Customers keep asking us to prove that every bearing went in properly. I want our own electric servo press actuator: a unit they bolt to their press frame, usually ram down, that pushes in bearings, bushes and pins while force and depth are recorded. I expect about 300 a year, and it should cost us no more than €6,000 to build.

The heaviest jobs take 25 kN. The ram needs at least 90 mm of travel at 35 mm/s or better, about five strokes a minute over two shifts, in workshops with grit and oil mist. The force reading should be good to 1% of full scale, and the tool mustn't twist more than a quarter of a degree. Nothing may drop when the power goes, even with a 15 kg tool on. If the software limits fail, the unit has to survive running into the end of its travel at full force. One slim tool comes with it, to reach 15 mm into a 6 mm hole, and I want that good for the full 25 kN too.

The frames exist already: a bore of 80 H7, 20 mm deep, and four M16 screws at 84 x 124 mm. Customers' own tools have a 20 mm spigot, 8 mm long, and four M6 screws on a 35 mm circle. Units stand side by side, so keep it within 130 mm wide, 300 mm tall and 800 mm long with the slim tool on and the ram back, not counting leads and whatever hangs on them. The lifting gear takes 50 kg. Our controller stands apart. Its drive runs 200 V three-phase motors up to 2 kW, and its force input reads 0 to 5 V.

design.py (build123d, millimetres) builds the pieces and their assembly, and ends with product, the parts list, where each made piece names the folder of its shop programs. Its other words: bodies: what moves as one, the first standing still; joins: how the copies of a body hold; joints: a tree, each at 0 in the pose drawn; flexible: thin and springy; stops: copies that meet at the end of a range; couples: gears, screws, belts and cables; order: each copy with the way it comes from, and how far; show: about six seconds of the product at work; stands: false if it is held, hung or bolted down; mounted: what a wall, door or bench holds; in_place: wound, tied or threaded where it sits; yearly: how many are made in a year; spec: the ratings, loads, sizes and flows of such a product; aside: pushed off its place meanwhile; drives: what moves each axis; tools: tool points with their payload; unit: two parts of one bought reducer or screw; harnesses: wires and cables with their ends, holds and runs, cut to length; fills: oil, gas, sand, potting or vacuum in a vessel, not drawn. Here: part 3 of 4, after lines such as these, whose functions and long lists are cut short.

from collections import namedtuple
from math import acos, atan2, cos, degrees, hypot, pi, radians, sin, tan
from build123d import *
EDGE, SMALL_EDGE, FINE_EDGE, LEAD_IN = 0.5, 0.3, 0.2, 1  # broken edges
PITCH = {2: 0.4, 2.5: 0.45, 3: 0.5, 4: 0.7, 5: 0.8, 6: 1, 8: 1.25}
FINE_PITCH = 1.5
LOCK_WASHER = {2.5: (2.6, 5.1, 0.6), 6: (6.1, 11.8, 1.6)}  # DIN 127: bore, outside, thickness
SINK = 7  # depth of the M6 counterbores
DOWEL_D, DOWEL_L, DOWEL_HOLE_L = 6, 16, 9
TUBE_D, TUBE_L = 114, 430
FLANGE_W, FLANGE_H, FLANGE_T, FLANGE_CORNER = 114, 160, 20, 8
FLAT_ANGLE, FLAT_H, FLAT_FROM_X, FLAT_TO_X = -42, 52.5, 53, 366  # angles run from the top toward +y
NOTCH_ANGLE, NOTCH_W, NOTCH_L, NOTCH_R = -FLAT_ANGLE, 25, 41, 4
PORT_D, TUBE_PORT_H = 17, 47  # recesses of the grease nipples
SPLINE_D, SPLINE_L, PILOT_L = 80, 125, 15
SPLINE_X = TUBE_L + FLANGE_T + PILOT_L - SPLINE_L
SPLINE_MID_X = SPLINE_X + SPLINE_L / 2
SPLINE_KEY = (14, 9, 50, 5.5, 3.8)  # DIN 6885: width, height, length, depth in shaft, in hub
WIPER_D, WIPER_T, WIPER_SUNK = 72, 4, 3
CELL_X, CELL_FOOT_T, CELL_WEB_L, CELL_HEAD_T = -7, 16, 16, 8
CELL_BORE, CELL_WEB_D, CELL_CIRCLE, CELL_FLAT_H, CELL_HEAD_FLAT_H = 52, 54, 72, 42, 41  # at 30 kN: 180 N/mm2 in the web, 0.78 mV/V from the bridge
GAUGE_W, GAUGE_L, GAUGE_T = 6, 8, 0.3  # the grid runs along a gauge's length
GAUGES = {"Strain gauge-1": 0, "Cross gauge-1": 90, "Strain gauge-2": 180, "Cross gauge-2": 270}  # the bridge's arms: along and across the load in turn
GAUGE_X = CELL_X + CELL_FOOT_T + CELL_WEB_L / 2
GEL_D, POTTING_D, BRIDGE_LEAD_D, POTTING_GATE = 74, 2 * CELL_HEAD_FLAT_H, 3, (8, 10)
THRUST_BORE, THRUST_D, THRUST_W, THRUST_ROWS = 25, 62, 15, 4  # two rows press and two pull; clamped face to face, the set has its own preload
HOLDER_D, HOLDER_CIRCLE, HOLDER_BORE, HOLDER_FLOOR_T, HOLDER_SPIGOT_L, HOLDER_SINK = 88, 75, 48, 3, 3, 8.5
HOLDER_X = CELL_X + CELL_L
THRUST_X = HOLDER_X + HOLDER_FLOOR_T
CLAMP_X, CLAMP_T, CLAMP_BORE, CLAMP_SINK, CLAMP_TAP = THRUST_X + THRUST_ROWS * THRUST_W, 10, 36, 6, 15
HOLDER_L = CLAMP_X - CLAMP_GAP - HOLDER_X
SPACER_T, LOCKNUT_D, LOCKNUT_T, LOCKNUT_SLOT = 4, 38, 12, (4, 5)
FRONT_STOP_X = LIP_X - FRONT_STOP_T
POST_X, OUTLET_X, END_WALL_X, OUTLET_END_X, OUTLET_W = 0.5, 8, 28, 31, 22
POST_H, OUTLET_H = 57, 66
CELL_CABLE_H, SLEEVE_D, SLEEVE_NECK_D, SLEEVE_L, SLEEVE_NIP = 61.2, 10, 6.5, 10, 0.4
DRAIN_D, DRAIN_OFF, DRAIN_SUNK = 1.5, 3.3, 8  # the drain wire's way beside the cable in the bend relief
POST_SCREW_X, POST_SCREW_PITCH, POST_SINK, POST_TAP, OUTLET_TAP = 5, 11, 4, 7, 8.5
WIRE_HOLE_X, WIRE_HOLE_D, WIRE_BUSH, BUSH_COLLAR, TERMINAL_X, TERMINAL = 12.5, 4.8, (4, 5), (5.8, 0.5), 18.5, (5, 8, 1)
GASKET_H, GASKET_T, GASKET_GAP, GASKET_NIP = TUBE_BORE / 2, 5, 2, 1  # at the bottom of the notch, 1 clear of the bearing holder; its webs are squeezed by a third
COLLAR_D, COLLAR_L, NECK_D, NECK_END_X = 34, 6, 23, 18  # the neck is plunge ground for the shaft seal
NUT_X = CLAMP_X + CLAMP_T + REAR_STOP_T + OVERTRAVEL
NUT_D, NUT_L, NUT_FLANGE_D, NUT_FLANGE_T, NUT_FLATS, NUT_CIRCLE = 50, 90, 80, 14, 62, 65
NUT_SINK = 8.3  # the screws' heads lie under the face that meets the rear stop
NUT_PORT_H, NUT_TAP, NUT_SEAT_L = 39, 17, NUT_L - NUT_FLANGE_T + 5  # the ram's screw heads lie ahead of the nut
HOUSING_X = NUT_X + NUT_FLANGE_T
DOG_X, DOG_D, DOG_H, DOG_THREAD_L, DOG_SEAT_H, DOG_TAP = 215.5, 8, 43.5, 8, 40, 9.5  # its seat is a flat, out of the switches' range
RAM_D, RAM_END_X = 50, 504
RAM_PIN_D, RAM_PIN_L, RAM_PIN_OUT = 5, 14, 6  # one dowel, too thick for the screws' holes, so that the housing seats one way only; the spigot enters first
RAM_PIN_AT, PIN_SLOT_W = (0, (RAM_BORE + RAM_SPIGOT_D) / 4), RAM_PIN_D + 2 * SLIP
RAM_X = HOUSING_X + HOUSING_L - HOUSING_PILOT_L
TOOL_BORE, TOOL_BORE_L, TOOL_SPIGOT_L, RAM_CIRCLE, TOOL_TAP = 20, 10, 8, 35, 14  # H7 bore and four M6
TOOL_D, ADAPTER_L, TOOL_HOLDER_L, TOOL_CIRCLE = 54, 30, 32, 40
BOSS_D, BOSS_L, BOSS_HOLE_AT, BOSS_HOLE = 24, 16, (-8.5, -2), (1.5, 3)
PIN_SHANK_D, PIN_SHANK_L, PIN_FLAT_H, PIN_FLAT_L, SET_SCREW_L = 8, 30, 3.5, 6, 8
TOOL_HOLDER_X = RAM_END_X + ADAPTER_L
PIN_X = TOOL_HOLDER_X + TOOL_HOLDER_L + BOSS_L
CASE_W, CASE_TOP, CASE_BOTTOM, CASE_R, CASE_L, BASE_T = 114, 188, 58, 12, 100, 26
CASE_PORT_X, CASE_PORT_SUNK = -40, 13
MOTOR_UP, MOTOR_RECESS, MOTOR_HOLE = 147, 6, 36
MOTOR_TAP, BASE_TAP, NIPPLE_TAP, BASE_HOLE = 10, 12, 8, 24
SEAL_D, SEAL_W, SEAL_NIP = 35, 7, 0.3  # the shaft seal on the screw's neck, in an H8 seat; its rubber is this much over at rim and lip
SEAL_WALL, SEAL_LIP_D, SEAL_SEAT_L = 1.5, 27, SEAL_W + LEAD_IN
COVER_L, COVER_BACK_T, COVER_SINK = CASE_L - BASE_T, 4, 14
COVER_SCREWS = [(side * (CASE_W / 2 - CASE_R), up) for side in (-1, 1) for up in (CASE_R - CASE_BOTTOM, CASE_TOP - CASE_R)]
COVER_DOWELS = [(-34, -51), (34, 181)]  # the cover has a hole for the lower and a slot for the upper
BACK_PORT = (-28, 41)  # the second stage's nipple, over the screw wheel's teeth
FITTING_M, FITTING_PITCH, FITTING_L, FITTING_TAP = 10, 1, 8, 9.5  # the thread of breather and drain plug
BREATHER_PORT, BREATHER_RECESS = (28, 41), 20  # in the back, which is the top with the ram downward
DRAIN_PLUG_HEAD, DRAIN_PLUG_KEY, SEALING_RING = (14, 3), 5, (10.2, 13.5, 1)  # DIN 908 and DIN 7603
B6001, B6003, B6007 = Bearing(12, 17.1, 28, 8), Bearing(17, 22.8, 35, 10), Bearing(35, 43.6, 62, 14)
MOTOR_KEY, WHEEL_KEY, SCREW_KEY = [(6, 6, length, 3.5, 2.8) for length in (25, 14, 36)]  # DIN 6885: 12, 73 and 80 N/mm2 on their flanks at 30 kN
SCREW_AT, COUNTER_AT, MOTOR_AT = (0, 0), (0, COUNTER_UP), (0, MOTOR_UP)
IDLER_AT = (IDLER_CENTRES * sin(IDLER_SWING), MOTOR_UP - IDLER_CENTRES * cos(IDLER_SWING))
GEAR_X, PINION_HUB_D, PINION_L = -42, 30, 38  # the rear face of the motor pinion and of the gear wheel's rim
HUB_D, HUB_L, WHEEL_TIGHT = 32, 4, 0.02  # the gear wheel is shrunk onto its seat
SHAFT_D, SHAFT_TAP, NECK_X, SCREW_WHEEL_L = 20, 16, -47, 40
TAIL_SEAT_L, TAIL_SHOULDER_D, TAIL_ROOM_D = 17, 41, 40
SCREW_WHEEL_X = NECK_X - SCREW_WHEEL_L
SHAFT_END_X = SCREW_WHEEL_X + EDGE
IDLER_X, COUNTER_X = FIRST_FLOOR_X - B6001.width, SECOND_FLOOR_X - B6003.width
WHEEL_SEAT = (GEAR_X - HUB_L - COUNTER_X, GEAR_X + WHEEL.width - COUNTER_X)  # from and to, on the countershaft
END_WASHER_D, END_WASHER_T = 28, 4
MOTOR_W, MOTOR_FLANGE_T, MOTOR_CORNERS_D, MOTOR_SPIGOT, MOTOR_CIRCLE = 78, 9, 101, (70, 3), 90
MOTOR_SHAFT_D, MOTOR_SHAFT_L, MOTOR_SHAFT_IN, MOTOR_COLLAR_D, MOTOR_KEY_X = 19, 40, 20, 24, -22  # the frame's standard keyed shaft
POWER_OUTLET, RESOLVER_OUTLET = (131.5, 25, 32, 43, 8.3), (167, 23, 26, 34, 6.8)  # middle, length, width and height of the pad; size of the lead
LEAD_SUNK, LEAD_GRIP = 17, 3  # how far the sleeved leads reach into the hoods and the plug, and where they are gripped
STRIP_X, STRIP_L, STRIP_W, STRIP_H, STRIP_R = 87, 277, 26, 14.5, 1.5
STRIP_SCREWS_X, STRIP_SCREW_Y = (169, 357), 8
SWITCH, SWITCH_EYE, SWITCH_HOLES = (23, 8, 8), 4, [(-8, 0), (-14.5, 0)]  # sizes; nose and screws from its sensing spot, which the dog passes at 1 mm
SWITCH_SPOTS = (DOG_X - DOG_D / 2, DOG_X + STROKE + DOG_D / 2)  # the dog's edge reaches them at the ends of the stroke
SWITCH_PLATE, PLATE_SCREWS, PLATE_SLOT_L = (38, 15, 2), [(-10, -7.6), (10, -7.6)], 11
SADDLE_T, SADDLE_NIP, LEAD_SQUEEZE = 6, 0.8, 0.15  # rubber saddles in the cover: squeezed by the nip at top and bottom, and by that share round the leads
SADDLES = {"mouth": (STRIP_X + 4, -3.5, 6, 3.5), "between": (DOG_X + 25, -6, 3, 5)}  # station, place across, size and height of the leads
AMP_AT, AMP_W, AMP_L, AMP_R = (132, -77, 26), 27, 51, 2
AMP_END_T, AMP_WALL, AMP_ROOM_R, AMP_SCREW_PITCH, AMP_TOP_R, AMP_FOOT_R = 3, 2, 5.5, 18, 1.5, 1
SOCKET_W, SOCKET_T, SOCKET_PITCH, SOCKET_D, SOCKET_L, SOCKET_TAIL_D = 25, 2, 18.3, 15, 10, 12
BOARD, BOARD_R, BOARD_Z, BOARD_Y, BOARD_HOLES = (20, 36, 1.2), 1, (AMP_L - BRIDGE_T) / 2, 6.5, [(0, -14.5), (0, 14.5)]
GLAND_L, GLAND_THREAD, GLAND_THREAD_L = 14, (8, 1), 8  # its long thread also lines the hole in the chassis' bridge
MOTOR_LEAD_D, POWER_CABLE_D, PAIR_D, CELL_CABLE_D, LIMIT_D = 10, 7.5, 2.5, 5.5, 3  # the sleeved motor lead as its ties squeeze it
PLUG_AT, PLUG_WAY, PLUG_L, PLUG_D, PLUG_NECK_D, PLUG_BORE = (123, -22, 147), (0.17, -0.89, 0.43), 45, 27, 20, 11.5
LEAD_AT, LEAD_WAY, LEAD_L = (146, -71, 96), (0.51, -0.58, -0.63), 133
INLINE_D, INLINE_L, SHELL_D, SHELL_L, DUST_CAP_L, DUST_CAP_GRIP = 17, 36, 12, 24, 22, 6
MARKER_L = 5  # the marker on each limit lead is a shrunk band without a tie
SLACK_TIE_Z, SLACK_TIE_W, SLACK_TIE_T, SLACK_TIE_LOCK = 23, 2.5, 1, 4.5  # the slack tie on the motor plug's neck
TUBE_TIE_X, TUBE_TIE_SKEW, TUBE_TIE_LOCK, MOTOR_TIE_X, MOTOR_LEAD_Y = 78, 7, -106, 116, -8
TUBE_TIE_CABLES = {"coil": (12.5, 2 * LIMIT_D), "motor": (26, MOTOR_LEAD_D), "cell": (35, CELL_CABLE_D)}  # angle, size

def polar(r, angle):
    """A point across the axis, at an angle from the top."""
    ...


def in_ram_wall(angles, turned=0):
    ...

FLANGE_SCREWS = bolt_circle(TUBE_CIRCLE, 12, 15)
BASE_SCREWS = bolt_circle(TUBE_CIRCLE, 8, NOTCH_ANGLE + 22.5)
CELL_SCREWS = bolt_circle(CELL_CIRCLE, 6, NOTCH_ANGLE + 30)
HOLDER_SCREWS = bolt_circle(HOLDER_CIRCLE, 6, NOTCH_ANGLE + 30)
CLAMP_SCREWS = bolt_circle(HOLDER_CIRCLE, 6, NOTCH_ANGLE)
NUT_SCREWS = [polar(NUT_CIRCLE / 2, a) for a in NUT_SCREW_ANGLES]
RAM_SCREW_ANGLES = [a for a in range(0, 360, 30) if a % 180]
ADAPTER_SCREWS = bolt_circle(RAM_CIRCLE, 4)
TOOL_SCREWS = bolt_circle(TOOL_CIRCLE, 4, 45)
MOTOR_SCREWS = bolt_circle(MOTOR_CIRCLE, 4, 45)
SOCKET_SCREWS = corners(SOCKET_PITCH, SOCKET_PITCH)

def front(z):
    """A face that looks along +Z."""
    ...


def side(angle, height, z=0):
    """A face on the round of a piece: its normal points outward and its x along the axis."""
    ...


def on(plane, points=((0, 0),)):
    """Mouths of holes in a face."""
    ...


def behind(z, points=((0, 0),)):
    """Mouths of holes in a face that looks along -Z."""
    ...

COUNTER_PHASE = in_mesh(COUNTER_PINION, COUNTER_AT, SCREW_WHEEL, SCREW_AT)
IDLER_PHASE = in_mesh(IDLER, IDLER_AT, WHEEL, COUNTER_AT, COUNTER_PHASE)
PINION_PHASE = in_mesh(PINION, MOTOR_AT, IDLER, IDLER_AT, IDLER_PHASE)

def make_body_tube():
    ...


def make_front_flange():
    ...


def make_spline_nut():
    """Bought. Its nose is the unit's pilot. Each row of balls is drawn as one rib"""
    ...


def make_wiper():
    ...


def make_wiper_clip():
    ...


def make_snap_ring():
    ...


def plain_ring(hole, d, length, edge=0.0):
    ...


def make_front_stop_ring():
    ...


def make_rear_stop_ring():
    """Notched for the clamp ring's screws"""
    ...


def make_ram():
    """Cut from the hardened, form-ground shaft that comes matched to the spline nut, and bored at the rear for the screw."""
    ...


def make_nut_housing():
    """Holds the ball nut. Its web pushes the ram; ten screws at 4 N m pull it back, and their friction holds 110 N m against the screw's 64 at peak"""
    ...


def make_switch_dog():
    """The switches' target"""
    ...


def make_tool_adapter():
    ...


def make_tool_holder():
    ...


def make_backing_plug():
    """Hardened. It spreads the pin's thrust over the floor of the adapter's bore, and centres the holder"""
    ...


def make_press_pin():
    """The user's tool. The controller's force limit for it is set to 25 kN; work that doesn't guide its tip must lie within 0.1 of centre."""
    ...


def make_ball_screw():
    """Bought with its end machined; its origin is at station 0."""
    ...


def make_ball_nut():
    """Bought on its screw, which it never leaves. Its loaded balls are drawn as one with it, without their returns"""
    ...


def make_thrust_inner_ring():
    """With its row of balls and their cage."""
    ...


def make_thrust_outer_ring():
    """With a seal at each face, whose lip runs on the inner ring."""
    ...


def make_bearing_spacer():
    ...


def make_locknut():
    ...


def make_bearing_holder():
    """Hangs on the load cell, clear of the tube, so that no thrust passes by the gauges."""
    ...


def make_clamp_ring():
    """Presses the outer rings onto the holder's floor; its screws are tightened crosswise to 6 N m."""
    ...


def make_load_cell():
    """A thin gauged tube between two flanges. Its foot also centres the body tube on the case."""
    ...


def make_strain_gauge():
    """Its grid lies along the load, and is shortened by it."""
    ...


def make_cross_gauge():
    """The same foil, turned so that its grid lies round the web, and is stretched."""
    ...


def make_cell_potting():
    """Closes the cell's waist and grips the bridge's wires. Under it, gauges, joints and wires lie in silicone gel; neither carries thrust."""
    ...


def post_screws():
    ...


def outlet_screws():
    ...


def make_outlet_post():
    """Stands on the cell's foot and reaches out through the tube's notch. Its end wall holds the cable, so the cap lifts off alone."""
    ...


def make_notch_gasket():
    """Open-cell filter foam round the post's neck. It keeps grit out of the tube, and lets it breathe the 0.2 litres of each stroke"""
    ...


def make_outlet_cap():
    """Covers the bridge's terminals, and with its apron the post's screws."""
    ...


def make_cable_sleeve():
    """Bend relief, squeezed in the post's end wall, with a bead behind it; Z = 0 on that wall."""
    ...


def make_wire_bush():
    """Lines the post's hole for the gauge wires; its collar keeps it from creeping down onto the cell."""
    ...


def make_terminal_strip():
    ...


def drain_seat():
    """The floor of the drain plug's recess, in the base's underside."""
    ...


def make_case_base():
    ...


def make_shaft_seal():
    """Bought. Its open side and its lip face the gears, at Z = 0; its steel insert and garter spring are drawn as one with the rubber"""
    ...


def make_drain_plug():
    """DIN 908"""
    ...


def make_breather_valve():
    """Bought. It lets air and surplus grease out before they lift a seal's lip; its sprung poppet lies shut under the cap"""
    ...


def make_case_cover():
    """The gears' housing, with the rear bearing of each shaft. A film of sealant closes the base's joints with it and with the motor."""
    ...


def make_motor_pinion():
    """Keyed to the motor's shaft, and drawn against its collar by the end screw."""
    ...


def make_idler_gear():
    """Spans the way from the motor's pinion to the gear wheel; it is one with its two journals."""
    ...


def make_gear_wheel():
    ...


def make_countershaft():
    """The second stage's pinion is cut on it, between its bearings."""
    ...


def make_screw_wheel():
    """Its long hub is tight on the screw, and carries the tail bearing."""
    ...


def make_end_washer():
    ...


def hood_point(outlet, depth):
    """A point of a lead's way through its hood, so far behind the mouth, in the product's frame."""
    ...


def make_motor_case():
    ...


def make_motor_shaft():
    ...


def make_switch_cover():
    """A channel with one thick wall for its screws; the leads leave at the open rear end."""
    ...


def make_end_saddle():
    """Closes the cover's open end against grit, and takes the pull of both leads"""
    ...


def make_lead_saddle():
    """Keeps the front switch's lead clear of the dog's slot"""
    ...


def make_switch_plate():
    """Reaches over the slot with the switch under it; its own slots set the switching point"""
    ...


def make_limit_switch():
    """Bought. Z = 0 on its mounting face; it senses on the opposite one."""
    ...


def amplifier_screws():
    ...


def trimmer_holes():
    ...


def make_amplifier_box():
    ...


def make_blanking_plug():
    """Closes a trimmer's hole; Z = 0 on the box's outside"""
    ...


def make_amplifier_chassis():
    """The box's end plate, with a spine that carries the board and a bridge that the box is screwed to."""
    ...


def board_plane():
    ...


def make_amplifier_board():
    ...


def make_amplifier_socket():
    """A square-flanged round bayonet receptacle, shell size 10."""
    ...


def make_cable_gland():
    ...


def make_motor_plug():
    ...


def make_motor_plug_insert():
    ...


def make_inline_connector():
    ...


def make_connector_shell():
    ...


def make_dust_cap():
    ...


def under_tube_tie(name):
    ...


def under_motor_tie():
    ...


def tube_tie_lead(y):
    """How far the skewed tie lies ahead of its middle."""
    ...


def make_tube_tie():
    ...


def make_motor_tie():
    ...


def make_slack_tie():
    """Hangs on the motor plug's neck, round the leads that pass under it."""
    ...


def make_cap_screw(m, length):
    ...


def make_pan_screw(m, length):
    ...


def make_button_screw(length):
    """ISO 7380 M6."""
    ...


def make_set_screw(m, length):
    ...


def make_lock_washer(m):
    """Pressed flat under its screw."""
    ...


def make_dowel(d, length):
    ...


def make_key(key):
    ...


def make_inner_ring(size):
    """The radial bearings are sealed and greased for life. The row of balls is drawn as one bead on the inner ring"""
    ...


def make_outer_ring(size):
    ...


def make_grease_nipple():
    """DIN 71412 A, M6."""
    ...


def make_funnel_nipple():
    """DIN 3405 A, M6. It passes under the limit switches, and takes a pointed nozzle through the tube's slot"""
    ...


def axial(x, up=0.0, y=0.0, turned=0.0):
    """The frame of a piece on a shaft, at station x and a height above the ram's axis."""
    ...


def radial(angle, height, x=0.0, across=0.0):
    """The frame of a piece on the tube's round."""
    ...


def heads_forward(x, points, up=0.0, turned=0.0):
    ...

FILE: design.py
def heads_back(x, points, up=0.0, turned=0.0):
    return [axial(x, up, turned=turned) * p for p in behind(0, points)]


def on_shaft(x, at, turned=0.0):
    return axial(x, at[1], at[0], turned)


def key_place(shaft, d, key):
    return shaft * side(0, d / 2 - key[3]).location


def saddle_place(name):
    return radial(FLAT_ANGLE, FLAT_H, SADDLES[name][0] - SADDLE_T / 2) * Plane.YZ.location


def on_lead(at, along):
    """The frame of a piece that hangs on a lead: Z along the lead, X level."""
    return Plane(at, x_dir=(-along[1], along[0], 0), z_dir=along).location


def xyz(place):
    return [round(v, 2) for v in place.position]


def way(place):
    return [round(v, 5) for v in place.z_axis.direction]


AMP = Pos(*AMP_AT) * Rot(0, 0, 180)
PLUG, LEAD = on_lead(PLUG_AT, PLUG_WAY), on_lead(LEAD_AT, LEAD_WAY)
LEAD_BACK = LEAD * Pos(0, 0, LEAD_L) * Rot(180, 0, 0)
SWITCHES = [radial(FLAT_ANGLE, FLAT_H, spot) for spot in SWITCH_SPOTS]
IDLER_BEARINGS = [on_shaft(x, IDLER_AT) for x in (IDLER_X, -BASE_T)]
TAIL_BEARING = axial(SCREW_WHEEL_X + TAIL_SEAT_L - B6007.width)
WHEEL_KEY_PLACE = key_place(on_shaft(COUNTER_X + sum(WHEEL_SEAT) / 2, COUNTER_AT, COUNTER_PHASE), SHAFT_D, WHEEL_KEY)
MOTOR_KEY_PLACE = key_place(on_shaft(MOTOR_KEY_X, MOTOR_AT, PINION_PHASE), MOTOR_SHAFT_D, MOTOR_KEY)
DRAIN_SEAT = axial(-BASE_T) * drain_seat().location
GAUGE_PLACES = [axial(GAUGE_X, turned=-a) for a in GAUGES.values()]
THRUST_BEARINGS = [axial(CLAMP_X - THRUST_W * (k + 1)) for k in range(THRUST_ROWS)]

if __name__ == "__main__":
    m6x16, m6x25, nipple = make_cap_screw(6, 16), make_cap_screw(6, 25), make_grease_nipple()
    connector, shell, end_washer, end_screw = make_inline_connector(), make_connector_shell(), make_end_washer(), make_button_screw(16)

    def copies(piece, places):
        return [place * piece for place in places]

    assembly = Compound(children=[
        axial(0) * make_body_tube(),  # Body tube-1
        axial(TUBE_L) * make_front_flange(),  # Front flange-1
        *copies(m6x25, heads_forward(TUBE_L + FLANGE_T - SINK, FLANGE_SCREWS)),  # Flange screw
        axial(SPLINE_X) * make_spline_nut(),  # Spline nut-1
        axial(SPLINE_X + SPLINE_L - WIPER_SUNK - WIPER_T) * make_wiper(),  # Wiper-1
        axial(SPLINE_X + SPLINE_L - WIPER_SUNK) * make_wiper_clip(),  # Wiper clip-1
        radial(180, SPLINE_D / 2 - SPLINE_KEY[3], SPLINE_MID_X) * make_key(SPLINE_KEY),  # Spline key-1
        axial(TUBE_L) * make_snap_ring(),  # Snap ring-1
        radial(0, TUBE_PORT_H, SPLINE_MID_X) * nipple,  # Grease nipple-1
        axial(FRONT_STOP_X) * make_front_stop_ring(),  # Front stop ring-1

        axial(RAM_X) * make_ram(),  # Ram-1
        axial(HOUSING_X, turned=-FLAT_ANGLE) * make_nut_housing(),  # Nut housing-1
        on_shaft(RAM_X - RAM_PIN_OUT, RAM_PIN_AT) * make_dowel(RAM_PIN_D, RAM_PIN_L),  # Ram pin-1
        *copies(make_cap_screw(4, 16), heads_back(HOUSING_X + NUT_SEAT_L, in_ram_wall(RAM_SCREW_ANGLES))),  # Ram screw
        axial(NUT_X, turned=-FLAT_ANGLE) * make_ball_nut(),  # Ball nut-1
        *copies(make_cap_screw(8, 20), heads_back(NUT_X + NUT_SINK, NUT_SCREWS, turned=-FLAT_ANGLE)),  # Ball nut screw
        radial(FLAT_ANGLE, NUT_PORT_H, NUT_X + NUT_FLANGE_T / 2) * make_funnel_nipple(),  # Funnel nipple-1
        radial(FLAT_ANGLE, DOG_SEAT_H, DOG_X) * make_switch_dog(),  # Switch dog-1
        axial(RAM_END_X) * make_tool_adapter(),  # Tool adapter-1
        *copies(make_cap_screw(6, 35), heads_forward(TOOL_HOLDER_X - SINK, ADAPTER_SCREWS)),  # Adapter screw
        axial(TOOL_HOLDER_X - TOOL_BORE_L) * make_backing_plug(),  # Backing plug-1
        axial(TOOL_HOLDER_X) * make_tool_holder(),  # Tool holder-1
        *copies(make_lock_washer(6), heads_forward(TOOL_HOLDER_X + TOOL_HOLDER_L, TOOL_SCREWS)),  # Tool washer
        *copies(make_cap_screw(6, 45), heads_forward(TOOL_HOLDER_X + TOOL_HOLDER_L + LOCK_WASHER[6][2], TOOL_SCREWS)),  # Tool screw
        axial(PIN_X) * make_press_pin(),  # Press pin-1
        radial(180, PIN_FLAT_H + SET_SCREW_L, PIN_X - BOSS_L / 2) * make_set_screw(4, SET_SCREW_L),  # Pin set screw-1

        axial(0) * make_ball_screw(),  # Ball screw-1
        axial(CLAMP_X + CLAMP_T) * make_rear_stop_ring(),  # Rear stop ring-1
        axial(CLAMP_X) * make_clamp_ring(),  # Clamp ring-1
        *copies(m6x16, heads_forward(CLAMP_X + CLAMP_T - CLAMP_SINK, CLAMP_SCREWS)),  # Clamp screw
        *copies(make_thrust_inner_ring(), THRUST_BEARINGS),  # Thrust bearing inner
        *copies(make_thrust_outer_ring(), THRUST_BEARINGS),  # Thrust bearing outer
        axial(THRUST_X - SPACER_T) * make_bearing_spacer(),  # Bearing spacer-1
        axial(THRUST_X - SPACER_T - LOCKNUT_T) * make_locknut(),  # Locknut-1
        axial(HOLDER_X) * make_bearing_holder(),  # Bearing holder-1
        *copies(make_cap_screw(5, 60), heads_forward(HOLDER_X + HOLDER_L - HOLDER_SINK, HOLDER_SCREWS)),  # Holder screw
        axial(CELL_X) * make_load_cell(),  # Load cell-1
        *copies(make_strain_gauge(), GAUGE_PLACES[::2]),  # Strain gauge
        *copies(make_cross_gauge(), GAUGE_PLACES[1::2]),  # Cross gauge
        axial(GAUGE_X, turned=-NOTCH_ANGLE) * make_cell_potting(),  # Cell potting-1
        radial(NOTCH_ANGLE, CELL_FLAT_H) * make_outlet_post(),  # Outlet post-1
        radial(NOTCH_ANGLE, GASKET_H) * make_notch_gasket(),  # Notch gasket-1
        *copies(make_cap_screw(3, 16), [radial(NOTCH_ANGLE, POST_H - POST_SINK, *p) for p in post_screws()]),  # Post screw
        radial(NOTCH_ANGLE, CELL_FLAT_H, WIRE_HOLE_X) * make_wire_bush(),  # Wire bush-1
        radial(NOTCH_ANGLE, POST_H, TERMINAL_X) * make_terminal_strip(),  # Terminal strip-1
        radial(NOTCH_ANGLE, POST_H) * make_outlet_cap(),  # Outlet cap-1
        radial(NOTCH_ANGLE, CELL_CABLE_H, OUTLET_END_X) * Rot(0, 90, 0) * make_cable_sleeve(),  # Cable sleeve-1
        *copies(make_pan_screw(2.5, 16), [radial(NOTCH_ANGLE, OUTLET_H, *p) for p in outlet_screws()]),  # Outlet screw

        axial(-BASE_T) * make_case_base(),  # Case base-1
        axial(SEAL_SEAT_L - SEAL_W - BASE_T) * make_shaft_seal(),  # Shaft seal-1
        DRAIN_SEAT * plain_ring(*SEALING_RING),  # Drain washer-1
        DRAIN_SEAT * Pos(0, 0, SEALING_RING[2]) * make_drain_plug(),  # Drain plug-1
        *copies(make_cap_screw(6, 20), heads_back(SINK - BASE_T, CELL_SCREWS)),  # Cell screw

        *copies(make_cap_screw(6, 30), heads_back(SINK - BASE_T, BASE_SCREWS)),  # Base screw
        *copies(make_dowel(DOWEL_D, DOWEL_L), heads_forward(-BASE_T - DOWEL_L / 2, COVER_DOWELS)),  # Case dowel
        axial(-CASE_L) * make_case_cover(),  # Case cover-1
        *copies(make_cap_screw(6, 70), heads_back(COVER_SINK - CASE_L, COVER_SCREWS)),  # Cover screw
        radial(0, CASE_TOP - CASE_PORT_SUNK, CASE_PORT_X) * nipple,  # Grease nipple-2
        heads_back(CASE_PORT_SUNK - CASE_L, [BACK_PORT])[0] * nipple,  # Grease nipple-3
        heads_back(CASE_PORT_SUNK - CASE_L, [BREATHER_PORT])[0] * make_breather_valve(),  # Breather valve-1

        axial(SCREW_WHEEL_X) * make_screw_wheel(),  # Screw wheel-1
        key_place(axial(NECK_X - SCREW_WHEEL_L / 2), SHAFT_D, SCREW_KEY) * make_key(SCREW_KEY),  # Screw key-1
        TAIL_BEARING * make_inner_ring(B6007),  # Tail bearing inner-1
        TAIL_BEARING * make_outer_ring(B6007),  # Tail bearing outer-1
        axial(SCREW_WHEEL_X - END_WASHER_T) * end_washer,  # End washer-1
        heads_back(SCREW_WHEEL_X - END_WASHER_T, [SCREW_AT])[0] * end_screw,  # End screw-1
        on_shaft(COUNTER_X, COUNTER_AT, COUNTER_PHASE) * make_countershaft(),  # Countershaft-1
        on_shaft(-BASE_T, COUNTER_AT) * make_inner_ring(B6001),  # Front bearing inner-1
        on_shaft(-BASE_T, COUNTER_AT) * make_outer_ring(B6001),  # Front bearing outer-1
        on_shaft(COUNTER_X, COUNTER_AT) * make_inner_ring(B6003),  # Rear bearing inner-1
        on_shaft(COUNTER_X, COUNTER_AT) * make_outer_ring(B6003),  # Rear bearing outer-1
        on_shaft(GEAR_X - HUB_L, COUNTER_AT, COUNTER_PHASE) * make_gear_wheel(),  # Gear wheel-1
        WHEEL_KEY_PLACE * make_key(WHEEL_KEY),  # Wheel key-1
        on_shaft(IDLER_X, IDLER_AT, IDLER_PHASE) * make_idler_gear(),  # Idler gear-1
        *copies(make_inner_ring(B6001), IDLER_BEARINGS),  # Idler bearing inner
        *copies(make_outer_ring(B6001), IDLER_BEARINGS),  # Idler bearing outer

        axial(0, MOTOR_UP) * make_motor_case(),  # Motor case-1
        on_shaft(0, MOTOR_AT, PINION_PHASE) * make_motor_shaft(),  # Motor shaft-1
        MOTOR_KEY_PLACE * make_key(MOTOR_KEY),  # Pinion key-1
        on_shaft(GEAR_X, MOTOR_AT, PINION_PHASE) * make_motor_pinion(),  # Motor pinion-1
        on_shaft(GEAR_X - END_WASHER_T, MOTOR_AT) * end_washer,  # End washer-2
        heads_back(GEAR_X - END_WASHER_T, [MOTOR_AT])[0] * end_screw,  # End screw-2
        *copies(m6x16, heads_forward(MOTOR_FLANGE_T, MOTOR_SCREWS, MOTOR_UP)),  # Motor screw

        *copies(make_switch_plate(), SWITCHES),  # Switch plate
        *copies(make_pan_screw(3, 8), [s * Pos(*p, SWITCH_PLATE[2]) for s in SWITCHES for p in PLATE_SCREWS]),  # Plate screw
        *copies(make_limit_switch(), SWITCHES),  # Limit switch
        *copies(make_pan_screw(3, 8), [s * Pos(*p, SWITCH_PLATE[2]) for s in SWITCHES for p in SWITCH_HOLES]),  # Switch screw
        radial(FLAT_ANGLE, FLAT_H, STRIP_X) * make_switch_cover(),  # Switch cover-1
        saddle_place("mouth") * make_end_saddle(),  # End saddle-1
        saddle_place("between") * make_lead_saddle(),  # Lead saddle-1
        *copies(make_pan_screw(4, 20), [radial(FLAT_ANGLE, FLAT_H + STRIP_H, x, STRIP_SCREW_Y) for x in STRIP_SCREWS_X]),  # Strip screw

        AMP * make_amplifier_box(),  # Amplifier box-1
        AMP * make_amplifier_chassis(),  # Amplifier chassis-1
        AMP * board_plane().location * make_amplifier_board(),  # Amplifier board-1
        *copies(make_pan_screw(2, 5), [AMP * p for p in on(board_plane().offset(BOARD[2]), BOARD_HOLES)]),  # Board screw
        *copies(make_pan_screw(2, 6), [AMP * p for p in on(front(AMP_L), amplifier_screws())]),  # Box screw
        AMP * Rot(180, 0, 0) * make_amplifier_socket(),  # Amplifier socket-1
        *copies(make_lock_washer(2.5), [AMP * p for p in behind(-SOCKET_T, SOCKET_SCREWS)]),  # Socket washer
        *copies(make_pan_screw(2.5, 6), [AMP * p for p in behind(-SOCKET_T - LOCK_WASHER[2.5][2], SOCKET_SCREWS)]),  # Socket screw
        AMP * Pos(0, 0, AMP_L) * make_cable_gland(),  # Cable gland-1
        *copies(make_blanking_plug(), [AMP * p for p in trimmer_holes()]),  # Blanking plug

        PLUG * make_motor_plug(),  # Motor plug-1
        PLUG * make_motor_plug_insert(),  # Motor plug insert-1
        *copies(connector, [LEAD, LEAD_BACK]),  # Inline connector
        *copies(shell, [place * Pos(0, 0, INLINE_L) for place in (LEAD, LEAD_BACK)]),  # Connector shell
        LEAD * Pos(0, 0, INLINE_L + SHELL_L - DUST_CAP_GRIP) * make_dust_cap(),  # Dust cap-1
        axial(TUBE_TIE_X) * make_tube_tie(),  # Tube tie-1
        axial(MOTOR_TIE_X, MOTOR_UP) * make_motor_tie(),  # Motor tie-1
        PLUG * Pos(0, 0, SLACK_TIE_Z) * make_slack_tie(),  # Slack tie-1
    ])


# ================================================================ the product
KHAKI, BLACKENED, BRIGHT = "#b3a67c paint", "blackened steel", "steel"
FORWARD, BACK, ABOVE, BELOW = [1, 0, 0], [-1, 0, 0], [0, 0, 1], [0, 0, -1]
OFF_FLAT, OFF_NOTCH = way(radial(FLAT_ANGLE, 1)), way(radial(NOTCH_ANGLE, 1))
MOTOR = "AC servo motor 200 V 1.5 kW 3000 rpm 4.8 N m, 80 frame, with spring-applied holding brake, keyed shaft, resolver, thermal protector in the winding, shaft seal and leads"
BALL_SCREW = "ball screw 32 x 10, ground, with flanged nut, static rating 120 kN"
SPLINE = "ball spline nut (linear bearing) 50 x 80 x 125 with wiper and ring groove, matched to its ground shaft"
THRUST_BEARING = "angular contact thrust ball bearing 25 x 62 x 15, 60 degrees, 40 kN a row, sealed and greased for life, in a matched set"
GAUGE = "foil strain gauge 350 ohm"
POWER_PLUG = "round hybrid plug 27 x 45, 4 power and 12 signal pins, 250 V 20 A, with screen clamp"
INLINE = "round inline connector, push-pull, 3 pins"


def names(piece, count, first=1):
    return [f"{piece}-{k}" for k in range(first, first + count)]


def rings(bearing, k=1):
    return [f"{bearing} inner-{k}", f"{bearing} outer-{k}"]


def thread(male, d, pitch, start, end):
    return {"male": male, "d": d, "pitch": pitch, "from": list(start), "to": list(end)}


def put(what, direction=None, travel=0):
    step = {"put": [what] if isinstance(what, str) else what}
    return {**step, "from": direction, "travel": travel} if direction else step


def hinge(name, x, at):
    return {"name": name, "type": "hinge", "on": "frame", "moves": name, "at": xyz(on_shaft(x, at)), "axis": FORWARD}


MADE = {
    "Body tube": ("structural steel S355", KHAKI),
    "Front flange": ("steel C45", BLACKENED),
    "Front stop ring": ("rubber PU", "#c8902a rubber"),
    "Rear stop ring": ("rubber PU", "#c8902a rubber"),
    "Ram": ("hardened shaft steel", BRIGHT),
    "Nut housing": ("steel C45", BLACKENED),
    "Switch dog": ("free-cutting steel 11SMnPb30", "zinc steel"),
    "Tool adapter": ("steel C45", BLACKENED),
    "Tool holder": ("alloy steel 42CrMo4", "#6b5142 steel"),
    "Backing plug": ("tool steel O1", BRIGHT),
    "Press pin": ("high-speed steel M2", BRIGHT),
    "Clamp ring": ("steel C45", BLACKENED),
    "Bearing spacer": ("steel C45", BRIGHT),
    "Bearing holder": ("steel C45", BLACKENED),
    "Load cell": ("stainless steel 17-4PH", "stainless steel"),
    "Cell potting": ("cast polyurethane", "black rubber"),
    "Outlet post": ("aluminium 6061-T6", KHAKI),
    "Outlet cap": ("acetal (POM)", "black plastic"),
    "Case base": ("steel C45", BLACKENED),
    "Case cover": ("aluminium 6061-T6", "#262628 paint"),
    "Motor pinion": ("case-hardening steel 16MnCr5", BRIGHT),
    "Idler gear": ("case-hardening steel 16MnCr5", BRIGHT),
    "Gear wheel": ("case-hardening steel 16MnCr5", BRIGHT),
    "Countershaft": ("case-hardening steel 16MnCr5", BRIGHT),
    "Screw wheel": ("case-hardening steel 16MnCr5", BRIGHT),
    "End washer": ("alloy steel 42CrMo4", "zinc steel"),
    "Switch plate": ("stainless steel 304", "stainless steel"),
    "Switch cover": ("aluminium 6061-T6", KHAKI),
    "Amplifier box": ("aluminium 6061-T6", KHAKI),
    "Amplifier chassis": ("aluminium 6061-T6", KHAKI),
    "Amplifier board": ("FR4", "green plastic"),
    "End saddle": ("rubber NBR", "black rubber"),
    "Lead saddle": ("rubber NBR", "black rubber"),
    "Notch gasket": ("foam", "black foam"),
}
# Cap screws are class 12.9 and button heads 10.9. Thread-locking compound secures the clamp ring's screws, the switch dog and every screw that turns or rides on the ram;
# it also seals the breather, and the holder's screws, whose holes open into the load cell's waist.
BLACK_SCREWS = {
    "Flange screw": "ISO4762 M6x25", "Cell screw": "ISO4762 M6x20", "Base screw": "ISO4762 M6x30", "Adapter screw": "ISO4762 M6x35", "Holder screw": "ISO4762 M5x60",
    "Tool screw": "ISO4762 M6x45", "Cover screw": "ISO4762 M6x70", "Clamp screw": "ISO4762 M6x16", "Ball nut screw": "ISO4762 M8x20", "Motor screw": "ISO4762 M6x16",
    "Post screw": "ISO4762 M3x16", "End screw": "ISO7380 M6x16", "Pin set screw": "ISO4026 M4x8", "Strip screw": "ISO7045 M4x20",
    "Outlet screw": "ISO7045 M2.5x16", "Ram screw": "ISO4762 M4x16",
}
STANDARD = {
    "Plate screw": "ISO7045 M3x8", "Switch screw": "ISO7045 M3x8", "Board screw": "ISO7045 M2x5", "Box screw": "ISO7045 M2x6", "Socket screw": "ISO7045 M2.5x6",
    "Case dowel": "ISO2338 6x16", "Ram pin": "ISO2338 5x14",
    **{f"{place} bearing {which}": f"BEARING {number}" for place, number in (("Front", 6001), ("Rear", 6003), ("Idler", 6001), ("Tail", 6007)) for which in ("inner", "outer")},
}


# Supplies, all from the controller, which stands apart with its fuses, drive and emergency stop:
#   motor           200 V three-phase, 9 A       servo drive    a screened 4 x 1.5 mm2 cable to the round plug; its earth core bonds motor and body,
#                                                               and its screen is clamped all round in the motor's hood and the plug's shell
#   resolver        7 V 10 kHz, 50 mA            servo drive    three screened pairs to the same plug's signal contacts; their screens have a contact of their own
#   winding heat    24 V DC, 10 mA               servo drive    a fourth pair, from the thermal protector: it opens at 140 C, and the drive stops
#   brake           24 V DC, 0.3 A               brake relay    a fifth pair; the drive lifts the brake only while it holds the motor itself
#   preamplifier    12 V DC, 20 mA               force input    flanged receptacle; screened lead to the load cell's 350 ohm bridge
#   limit switches  24 V DC, 10 mA each          two inputs     their own leads, each to an inline connector: home the upper, end the lower
def tied_to_tube(name, slant):
    """The leads cross the tie at a slant, in degrees toward the top of the tube."""
    y, up, _ = under_tube_tie(name)
    along = radial(TUBE_TIE_CABLES[name][0], 0) * Rot(0, 0, -slant) * Rot(0, 90, 0)
    return {"by": "Tube tie-1", "at": xyz(axial(TUBE_TIE_X + tube_tie_lead(y), up, y)), "along": way(along)}


def tied_to_motor():
    y, up, _ = under_motor_tie()
    return {"by": "Motor tie-1", "at": xyz(axial(MOTOR_TIE_X, MOTOR_UP + up, y)), "along": BACK}


def in_hood(outlet):
    return {"by": "Motor case-1", "at": hood_point(outlet, LEAD_GRIP), "along": FORWARD}


def in_saddle(name, copy):
    x, across, _, height = SADDLES[name]
    return {"by": copy, "at": xyz(radial(FLAT_ANGLE, FLAT_H + height, x, across)), "along": BACK}


def free_plug(copy, kind, place):
    return {"on": copy, "drawn": copy, "by": kind, "at": xyz(place), "out": [-v for v in way(place)]}


def covered(cover, *via):
    return {"via": list(via), "cover": cover}


def cores(amps, *nets, first=1, to=1):
    return [[net, str(k + first), str(k + to), colour, amps] for k, (net, colour) in enumerate(nets)]


def round_the_cell(*angles):
    return [xyz(radial(a, CELL_WEB_D / 2 + 4, WIRE_HOLE_X)) for a in angles]


BRIDGE = [("EXC+", "red"), ("SIG+", "green"), ("EXC-", "black"), ("SIG-", "white")]
PHASES = [("U", "red", 9), ("V", "white", 9), ("W", "black", 9), ("PE", "green-yellow", 0)]
PAIRS = [(("R1", "white"), ("R2", "brown")), (("S1", "red"), ("S3", "black")), (("S2", "yellow"), ("S4", "blue"))]
PROTECTOR, BRAKE = (("TH1", "grey"), ("TH2", "orange")), (("BRAKE+", "violet"), ("BRAKE-", "pink"))
ACROSS_NOTCH = way(radial(NOTCH_ANGLE + 90, 1))
HARNESSES = [
    {"name": "Motor",
     "ends": {**{end: {"on": "Motor case-1", "by": "lead", "at": hood_point(outlet, LEAD_SUNK), "out": FORWARD} for end, outlet in (("power", POWER_OUTLET), ("resolver", RESOLVER_OUTLET))},
              "plug": free_plug("Motor plug-1", "M23 16", PLUG * Pos(0, 0, LEAD_SUNK))},
     "holds": {"power hood": in_hood(POWER_OUTLET), "resolver hood": in_hood(RESOLVER_OUTLET),
               "loop": {"at": [193, 25, 195], "along": [-0.4, -0.6, -0.69]}, "sleeve": {"at": [186, 17, 186], "along": [-0.6, -0.55, -0.58]},
               "under": tied_to_motor(), "tube": tied_to_tube("motor", 7), "shell": {"by": "Motor plug-1", "at": xyz(PLUG * Pos(0, 0, LEAD_GRIP)), "along": way(PLUG)}},
     "runs": [covered("sleeve", "power", LEAD_SUNK - LEAD_GRIP, "power hood", 81, [178, 49, 220], "loop"),
              covered("sleeve", "resolver", LEAD_SUNK - LEAD_GRIP, "resolver hood", 53, [196, 36, 214], "loop"),
              covered("ties", "loop", 14, "sleeve"),
              covered("sleeve", "sleeve", 81, [165, 0, 180], "under", 143, [72, -4, 181], [46, 20, 160], [56, 33, 142], "tube", 79, [112, 11, 143], "shell", LEAD_SUNK - LEAD_GRIP, "plug")],
     "wires": [*[[net, f"resolver.{k + 7}", f"plug.{k + 11}", f"AWG28 PTFE {colour}", 0.01] for k, (net, colour) in enumerate(PROTECTOR)],
               *[[net, f"resolver.{k + 9}", f"plug.{k + 13}", f"AWG26 PTFE {colour}", 0.3] for k, (net, colour) in enumerate(BRAKE)],
               ["RESOLVER SCREEN", "resolver.11", "plug.15", "AWG28 PTFE black", 0]],  # the pairs' common drain wire
     "cables": [{"kind": "4x1.5 screened cable", "d": POWER_CABLE_D, "from": "power", "to": "plug", "cores": [[net, str(k + 1), str(k + 1), *core] for k, (net, *core) in enumerate(PHASES)]},
                *[{"kind": "2x0.08 screened cable", "d": PAIR_D, "from": "resolver", "to": "plug", "cores": cores(0.05, *pair, first=2 * k + 1, to=2 * k + 1 + len(PHASES))}
                  for k, pair in enumerate(PAIRS)]]},
    {"name": "Bridge", "after": "Cross gauge-2",
     "ends": {**{f"gauge{k + 1}": {"on": copy, "by": "solder", "at": xyz(radial(a, CELL_WEB_D / 2 + GAUGE_T, GAUGE_X)), "out": way(radial(a, 1)),
                                   "row": FORWARD if k % 2 else way(radial(a + 90, 1)), "pitch": 1.5} for k, (copy, a) in enumerate(GAUGES.items())},
              "strip": {"on": "Terminal strip-1", "by": "solder", "at": xyz(radial(NOTCH_ANGLE, POST_H + 1.5, TERMINAL_X - 1.5)), "out": BACK, "row": ACROSS_NOTCH, "pitch": 2,
                        "after": "Terminal strip-1"}},
     "holds": {"fork": {"at": xyz(radial(NOTCH_ANGLE, GEL_D / 2 - 2, WIRE_HOLE_X)), "along": OFF_NOTCH}},
     "runs": [["gauge1", 28, "fork"], ["gauge2", 32, "fork"], ["gauge3", 85, *round_the_cell(150, 110, 70), "fork"], ["gauge4", 80, *round_the_cell(-60, -20, 20), "fork"],
              ["fork", 27, xyz(radial(NOTCH_ANGLE, POST_H, WIRE_HOLE_X)), "strip"]],
     "wires": [[BRIDGE[(k + pin) % 4][0], f"gauge{k + 1}.{pin + 1}", f"strip.{(k + pin) % 4 + 1}", f"AWG32 PTFE {BRIDGE[(k + pin) % 4][1]}", 0.01] for k in range(4) for pin in (0, 1)]},
    {"name": "Load cell", "after": "Terminal strip-1",
     "ends": {"cell": {"on": "Terminal strip-1", "by": "solder", "at": xyz(radial(NOTCH_ANGLE, CELL_CABLE_H, TERMINAL_X + 1.5)), "out": FORWARD, "row": ACROSS_NOTCH, "pitch": 2},
              "jacket": {"by": "strip", "at": xyz(AMP * Pos(0, 0, AMP_L - 9)), "along": BELOW},
              "board": {"board": "Amplifier board-1", "ref": "J1", "after": "Amplifier board-1"}},
     "holds": {"cap": {"by": "Cable sleeve-1", "at": xyz(radial(NOTCH_ANGLE, CELL_CABLE_H, OUTLET_END_X + SLEEVE_L / 2)), "along": FORWARD}, "tube": tied_to_tube("cell", 15),
               "neck": {"tie": "Motor plug-1", "at": xyz(PLUG * Pos(*polar(PLUG_NECK_D / 2 + LEAD_IN, 125), 5)), "along": [0.2, -0.97, 0.1]},
               "gland": {"by": "Cable gland-1", "at": xyz(AMP * Pos(0, 0, AMP_L + GLAND_L / 2)), "along": BELOW}},
     "runs": [["cell", 15, "cap", 47, "tube", 86, [115, 15, 138], "neck", 89, [134, -55, 137], [133, -73, 113], "gland", 16, "jacket"], ["jacket", 15, "board"]],
     "wires": [[net + ">GND" * (net == "EXC-"), f"jacket.{k + 1}", f"board.{k + 1}", f"0.14 mm2 {colour}", 0.02] for k, (net, colour) in enumerate(BRIDGE)],
     "cables": [{"kind": "4x0.14 screened cable", "d": CELL_CABLE_D, "from": "cell", "to": "jacket", "cores": cores(0.02, *BRIDGE)}]},
    {"name": "Drain wire", "after": "Outlet screw-1",  # soldered to the screen of the cell's cable inside the bend relief; it bonds the screen to the body
     "ends": {"screen": {"on": "Cable sleeve-1", "by": "solder", "at": xyz(radial(NOTCH_ANGLE, CELL_CABLE_H, OUTLET_END_X + SLEEVE_L - DRAIN_SUNK, DRAIN_OFF)), "out": FORWARD},
              "lug": {"on": "Outlet screw-1", "by": "ring M2.5", "at": xyz(radial(NOTCH_ANGLE, OUTLET_H, *outlet_screws()[0])), "out": FORWARD, "row": OFF_NOTCH}},
     "runs": [["screen", 78, [56, 53, 126], [65, 56, 132], [57, 46, 136], "lug"]],
     "wires": [["SCREEN", "screen.1", "lug.1", "AWG24 black", 0]]},
    {"name": "Amplifier", "after": "Amplifier board-1",
     "ends": {"board": {"board": "Amplifier board-1", "ref": "J2"},
              "socket": {"on": "Amplifier socket-1", "by": "solder", "at": xyz(AMP * Pos(0, 0, AMP_END_T)), "out": ABOVE, "row": FORWARD, "pitch": 1.5}},
     "runs": [["board", 16, "socket"]],
     "wires": [[net, f"board.{k + 1}", f"socket.{k + 1}", f"AWG28 PTFE {colour}", 0.02]
               for k, (net, colour) in enumerate((("+12V", "red"), ("GND", "black"), ("FORCE", "white"), ("CAL", "yellow"), ("SCREEN", "green")))]},
    {"name": "Limits", "after": "Plate screw-4",
     "ends": {**{end: {"on": f"Limit switch-{k + 1}", "by": "lead", "at": xyz(SWITCHES[k] * Pos(SWITCH_EYE - SWITCH[0], 0, -SWITCH[2] / 2)), "out": BACK}
                 for k, end in enumerate(("home", "end"))},
              "home plug": {**free_plug("Inline connector-1", "push-pull 3", LEAD), "keyed": "key A"},
              "end plug": {**free_plug("Inline connector-2", "push-pull 3", LEAD_BACK), "keyed": "key B"}},
     "holds": {"fork": {"at": xyz(radial(FLAT_ANGLE, FLAT_H + 6, STRIP_X + 60, -4)), "along": BACK},
               "between": in_saddle("between", "Lead saddle-1"), "mouth": in_saddle("mouth", "End saddle-1"),
               "pair": {"at": [41, 0, 140], "along": [0.1, 1, 0]}, "coil": tied_to_tube("coil", -15), "split": {"at": [142, -61, 130], "along": [0, -0.5, -0.87]},
               "neck": {"tie": "Motor plug-1", "at": xyz(PLUG * Pos(*polar(PLUG_NECK_D / 2 + LIMIT_D + EDGE, -20), 17)), "along": way(PLUG)},
               "upper": {"tie": "Inline connector-1", "at": xyz(LEAD * Pos(*polar((INLINE_D + LIMIT_D) / 2, 45), 20)), "along": way(LEAD)},
               "lower": {"tie": "Inline connector-2", "at": xyz(LEAD_BACK * Pos(*polar((INLINE_D + LIMIT_D) / 2, 135), 30)), "along": way(LEAD)},
               **{f"{end} marker": {"at": xyz(plug * Pos(0, 0, -MARKER_L)), "along": way(plug)} for end, plug in (("home", LEAD), ("end", LEAD_BACK))}},
     "runs": [["home", 49, "fork"], ["end", 64, "between", 94, xyz(radial(FLAT_ANGLE, FLAT_H + 8, DOG_X - 5, -8)), xyz(radial(FLAT_ANGLE, FLAT_H + 8, DOG_X - 30, -8)), "fork"],
              ["fork", 56, "mouth"], covered("ties", "mouth", 76, [47, -23, 136], "pair"),
              ["pair", 140, [56, 19, 137], [80, 20, 137], [110, 3, 152], "neck", 122, [105, -50, 160], [82, -32, 140], [72, -3, 141], "coil"],
              ["coil", 122, [110, 8, 150], [137, -18, 147], [142, -45, 145], "split"],
              ["split", 34, "home marker"], ["split", 52, "upper", 84, "lower", 72, [230, -148, 36], [233, -158, 14], "end marker"],
              *[covered("yellow shrink", f"{end} marker", MARKER_L, f"{end} plug") for end in ("home", "end")]],
     "cables": [{"kind": "3x0.14 cable", "d": LIMIT_D, "from": end, "to": f"{end} plug",
                 "cores": cores(0.01, ("+24V", "brown"), ("0V", "blue"), (end.upper(), "black"))} for end in ("home", "end")]},
]

FITTING_THREAD = thread(True, FITTING_M, FITTING_PITCH, (0, 0, 0), (0, 0, -FITTING_L))
RAM_GROUP = ["Ram-1", "Nut housing-1", "Ram pin-1", *names("Ram screw", len(RAM_SCREW_ANGLES)), "Ball nut-1", *names("Ball nut screw", 6), "Funnel nipple-1", "Switch dog-1"]

product = {
    "name": "Electric servo press unit, 30 kN",
    "yearly": 300,
    "pieces": {
        **{name: {"folder": name.lower().replace(" ", "_"), "material": material, "finish": finish} for name, (material, finish) in MADE.items()},
        **{name: {"bought": size, "finish": BLACKENED} for name, size in BLACK_SCREWS.items()},
        **{name: {"bought": size} for name, size in STANDARD.items()},
        "Motor case": {"bought": MOTOR, "finish": "#222224 paint", "material": "aluminium", "grams": 4200},
        "Motor shaft": {"bought": MOTOR, "finish": BRIGHT, "material": "steel", "threads": [thread(False, 6, PITCH[6], (0, 0, -MOTOR_SHAFT_L), (0, 0, SHAFT_TAP - MOTOR_SHAFT_L))]},
        "Ball screw": {"bought": BALL_SCREW, "finish": BRIGHT, "material": "steel",
                       "threads": [thread(True, THRUST_BORE, FINE_PITCH, (0, 0, NECK_END_X), (0, 0, THRUST_X - 1)), thread(False, 6, PITCH[6], (0, 0, SHAFT_END_X), (0, 0, SHAFT_END_X + SHAFT_TAP))]},
        "Ball nut": {"bought": BALL_SCREW, "finish": BRIGHT, "material": "steel", "threads": [thread(False, 6, PITCH[6], (0, NUT_PORT_H, NUT_FLANGE_T / 2), (0, NUT_PORT_H - NIPPLE_TAP, NUT_FLANGE_T / 2))]},
        "Spline nut": {"bought": SPLINE, "finish": BRIGHT, "material": "steel"},
        "Wiper": {"bought": SPLINE, "finish": "#4b4d2c rubber", "material": "rubber PU"},
        "Wiper clip": {"bought": SPLINE, "finish": "#7d6c3e steel", "material": "spring steel"},
        "Thrust bearing inner": {"bought": THRUST_BEARING, "finish": BRIGHT, "material": "steel"},
        "Thrust bearing outer": {"bought": THRUST_BEARING, "finish": BRIGHT, "material": "steel"},
        "Locknut": {"bought": "self-locking precision locknut M25 x 1.5", "finish": BLACKENED, "material": "steel", "threads": [thread(False, THRUST_BORE, FINE_PITCH, (0, 0, 0), (0, 0, LOCKNUT_T))]},
        "Snap ring": {"bought": "snap ring (circlip) DIN 5417 SP 80", "finish": BLACKENED, "material": "spring steel", "flexible": True},
        "Tool washer": {"bought": "lock washer DIN 127 B6", "finish": BLACKENED, "material": "steel"},
        "Socket washer": {"bought": "lock washer DIN 127 B2.5", "finish": "zinc steel", "material": "steel"},
        "Wire bush": {"bought": "PTFE collar bush 4 x 5 x 15", "finish": "white plastic", "material": "PTFE"},
        **{name: {"bought": "parallel key DIN 6885 A {} x {} x {}".format(*key), "finish": BRIGHT, "material": "steel"}
           for name, key in (("Spline key", SPLINE_KEY), ("Pinion key", MOTOR_KEY), ("Wheel key", WHEEL_KEY), ("Screw key", SCREW_KEY))},
        "Grease nipple": {"bought": "grease nipple DIN 71412 A M6", "finish": "zinc steel", "material": "steel", "threads": [thread(True, 6, PITCH[6], (0, 0, 0), (0, 0, -5.5))]},
        "Funnel nipple": {"bought": "funnel grease nipple DIN 3405 A M6", "finish": "zinc steel", "material": "steel", "threads": [thread(True, 6, PITCH[6], (0, 0, 0), (0, 0, -6.5))]},
        "Shaft seal": {"bought": "radial shaft seal 23 x 35 x 7, form A, with garter spring, to 0.5 bar", "finish": "black rubber", "material": "rubber NBR"},
        "Breather valve": {"bought": "breather and relief valve M10 x 1, opens at 0.2 bar", "finish": "brass", "material": "brass", "threads": [FITTING_THREAD]},
        "Drain plug": {"bought": "screw plug DIN 908 M10 x 1", "finish": BLACKENED, "material": "steel", "threads": [FITTING_THREAD]},
        "Drain washer": {"bought": "sealing washer DIN 7603 A 10 x 13.5", "finish": "copper", "material": "copper"},
        "Limit switch": {"bought": "inductive proximity switch 8 x 8 x 23, flush, range 2 mm, 24 V 10 mA, with lead", "finish": "nickel", "material": "brass", "grams": 8,
                         "threads": [thread(False, 3, PITCH[3], (*p, 0), (*p, -SWITCH[2])) for p in SWITCH_HOLES]},
        "Strain gauge": {"bought": GAUGE, "finish": "#c98a2b plastic", "material": "polyimide"},
        "Cross gauge": {"bought": GAUGE, "finish": "#c98a2b plastic", "material": "polyimide"},
        "Terminal strip": {"bought": "bondable solder terminal strip, 4 ways", "finish": "#c9b27a plastic", "material": "G10"},
        "Amplifier socket": {"bought": "square-flanged round bayonet receptacle, shell 10, 5 pins", "finish": "#2c3a2c paint", "material": "aluminium", "grams": 12},
        "Cable gland": {"bought": "brass cable gland M8 x 1, long thread, with screen contact", "finish": "nickel", "material": "brass", "threads": [thread(True, *GLAND_THREAD, (0, 0, 0), (0, 0, -GLAND_THREAD_L))]},
        "Motor plug": {"bought": POWER_PLUG, "finish": "#77715f paint", "material": "aluminium", "grams": 45},
        "Motor plug insert": {"bought": POWER_PLUG, "finish": "black plastic", "material": "PBT-GF30", "grams": 8},
        "Inline connector": {"bought": INLINE, "finish": "black plastic", "material": "PA6", "grams": 9},
        "Connector shell": {"bought": INLINE, "finish": "nickel", "material": "brass", "grams": 10},
        "Cable sleeve": {"bought": "rubber bend relief grommet for a 5.5 mm cable", "finish": "black rubber", "material": "rubber NBR"},
        "Blanking plug": {"bought": "rubber blanking plug for a 4 mm hole", "finish": "black rubber", "material": "rubber NBR"},
        "Dust cap": {"bought": "dust cap for a 12 mm connector", "finish": "black rubber", "material": "rubber"},
        "Tube tie": {"bought": "cable tie 4.6 x 430", "finish": "black plastic", "material": "PA6", "flexible": True},
        "Motor tie": {"bought": "three cable ties 4.6 x 150, linked", "finish": "black plastic", "material": "PA6", "flexible": True},
        "Slack tie": {"bought": "cable tie 2.5 x 150", "finish": "black plastic", "material": "PA6", "flexible": True},
    },
    "bodies": {
        "frame": [],
        "ram": [*RAM_GROUP, "Tool adapter-1", *names("Adapter screw", 4), "Backing plug-1", "Tool holder-1", *names("Tool washer", 4), *names("Tool screw", 4),
                "Press pin-1", "Pin set screw-1"],
        "screw": ["Ball screw-1", *names("Thrust bearing inner", THRUST_ROWS), "Bearing spacer-1", "Locknut-1", "Screw wheel-1", "Screw key-1", "Tail bearing inner-1",
                  "End washer-1", "End screw-1"],
        "countershaft": ["Countershaft-1", "Front bearing inner-1", "Rear bearing inner-1", "Gear wheel-1", "Wheel key-1"],
        "idler": ["Idler gear-1", *names("Idler bearing inner", 2)],
        "rotor": ["Motor shaft-1", "Motor pinion-1", "Pinion key-1", "End washer-2", "End screw-2"],
    },
    "joins": [
        ["Front stop ring-1", "Body tube-1", "glue"], ["Rear stop ring-1", "Clamp ring-1", "glue"],
        ["Ram pin-1", "Ram-1", "press"], ["Wire bush-1", "Outlet post-1", "press"], ["Notch gasket-1", "Outlet post-1", "glue"], ["Shaft seal-1", "Case base-1", "press"],
        *[[copy, "Load cell-1", "glue"] for copy in GAUGES], ["Cell potting-1", "Load cell-1", "overmould"], ["Terminal strip-1", "Outlet post-1", "glue"],
        *[[pin, "Case base-1", "press"] for pin in names("Case dowel", 2)],
        *[[copy, "Countershaft-1", "press"] for copy in ("Front bearing inner-1", "Rear bearing inner-1", "Gear wheel-1")],
        *[[inner, "Idler gear-1", "press"] for inner in names("Idler bearing inner", 2)],
        ["Screw wheel-1", "Ball screw-1", "press"], ["Tail bearing inner-1", "Screw wheel-1", "press"], ["Snap ring-1", "Spline nut-1", "snap"],
        *[[plug, "Amplifier box-1", "snap"] for plug in names("Blanking plug", 2)], ["Dust cap-1", "Connector shell-1", "press"], ["Cable sleeve-1", "Outlet post-1", "snap"],
        ["End saddle-1", "Switch cover-1", "glue"], ["Lead saddle-1", "Switch cover-1", "glue"],
        ["Tube tie-1", "Body tube-1", "tie"], ["Motor tie-1", "Motor case-1", "tie"],
        ["Slack tie-1", "Motor plug-1", "tie"],  # it isn't drawn tight, and only hangs round the plug's neck; the plug hangs on its lead
    ],
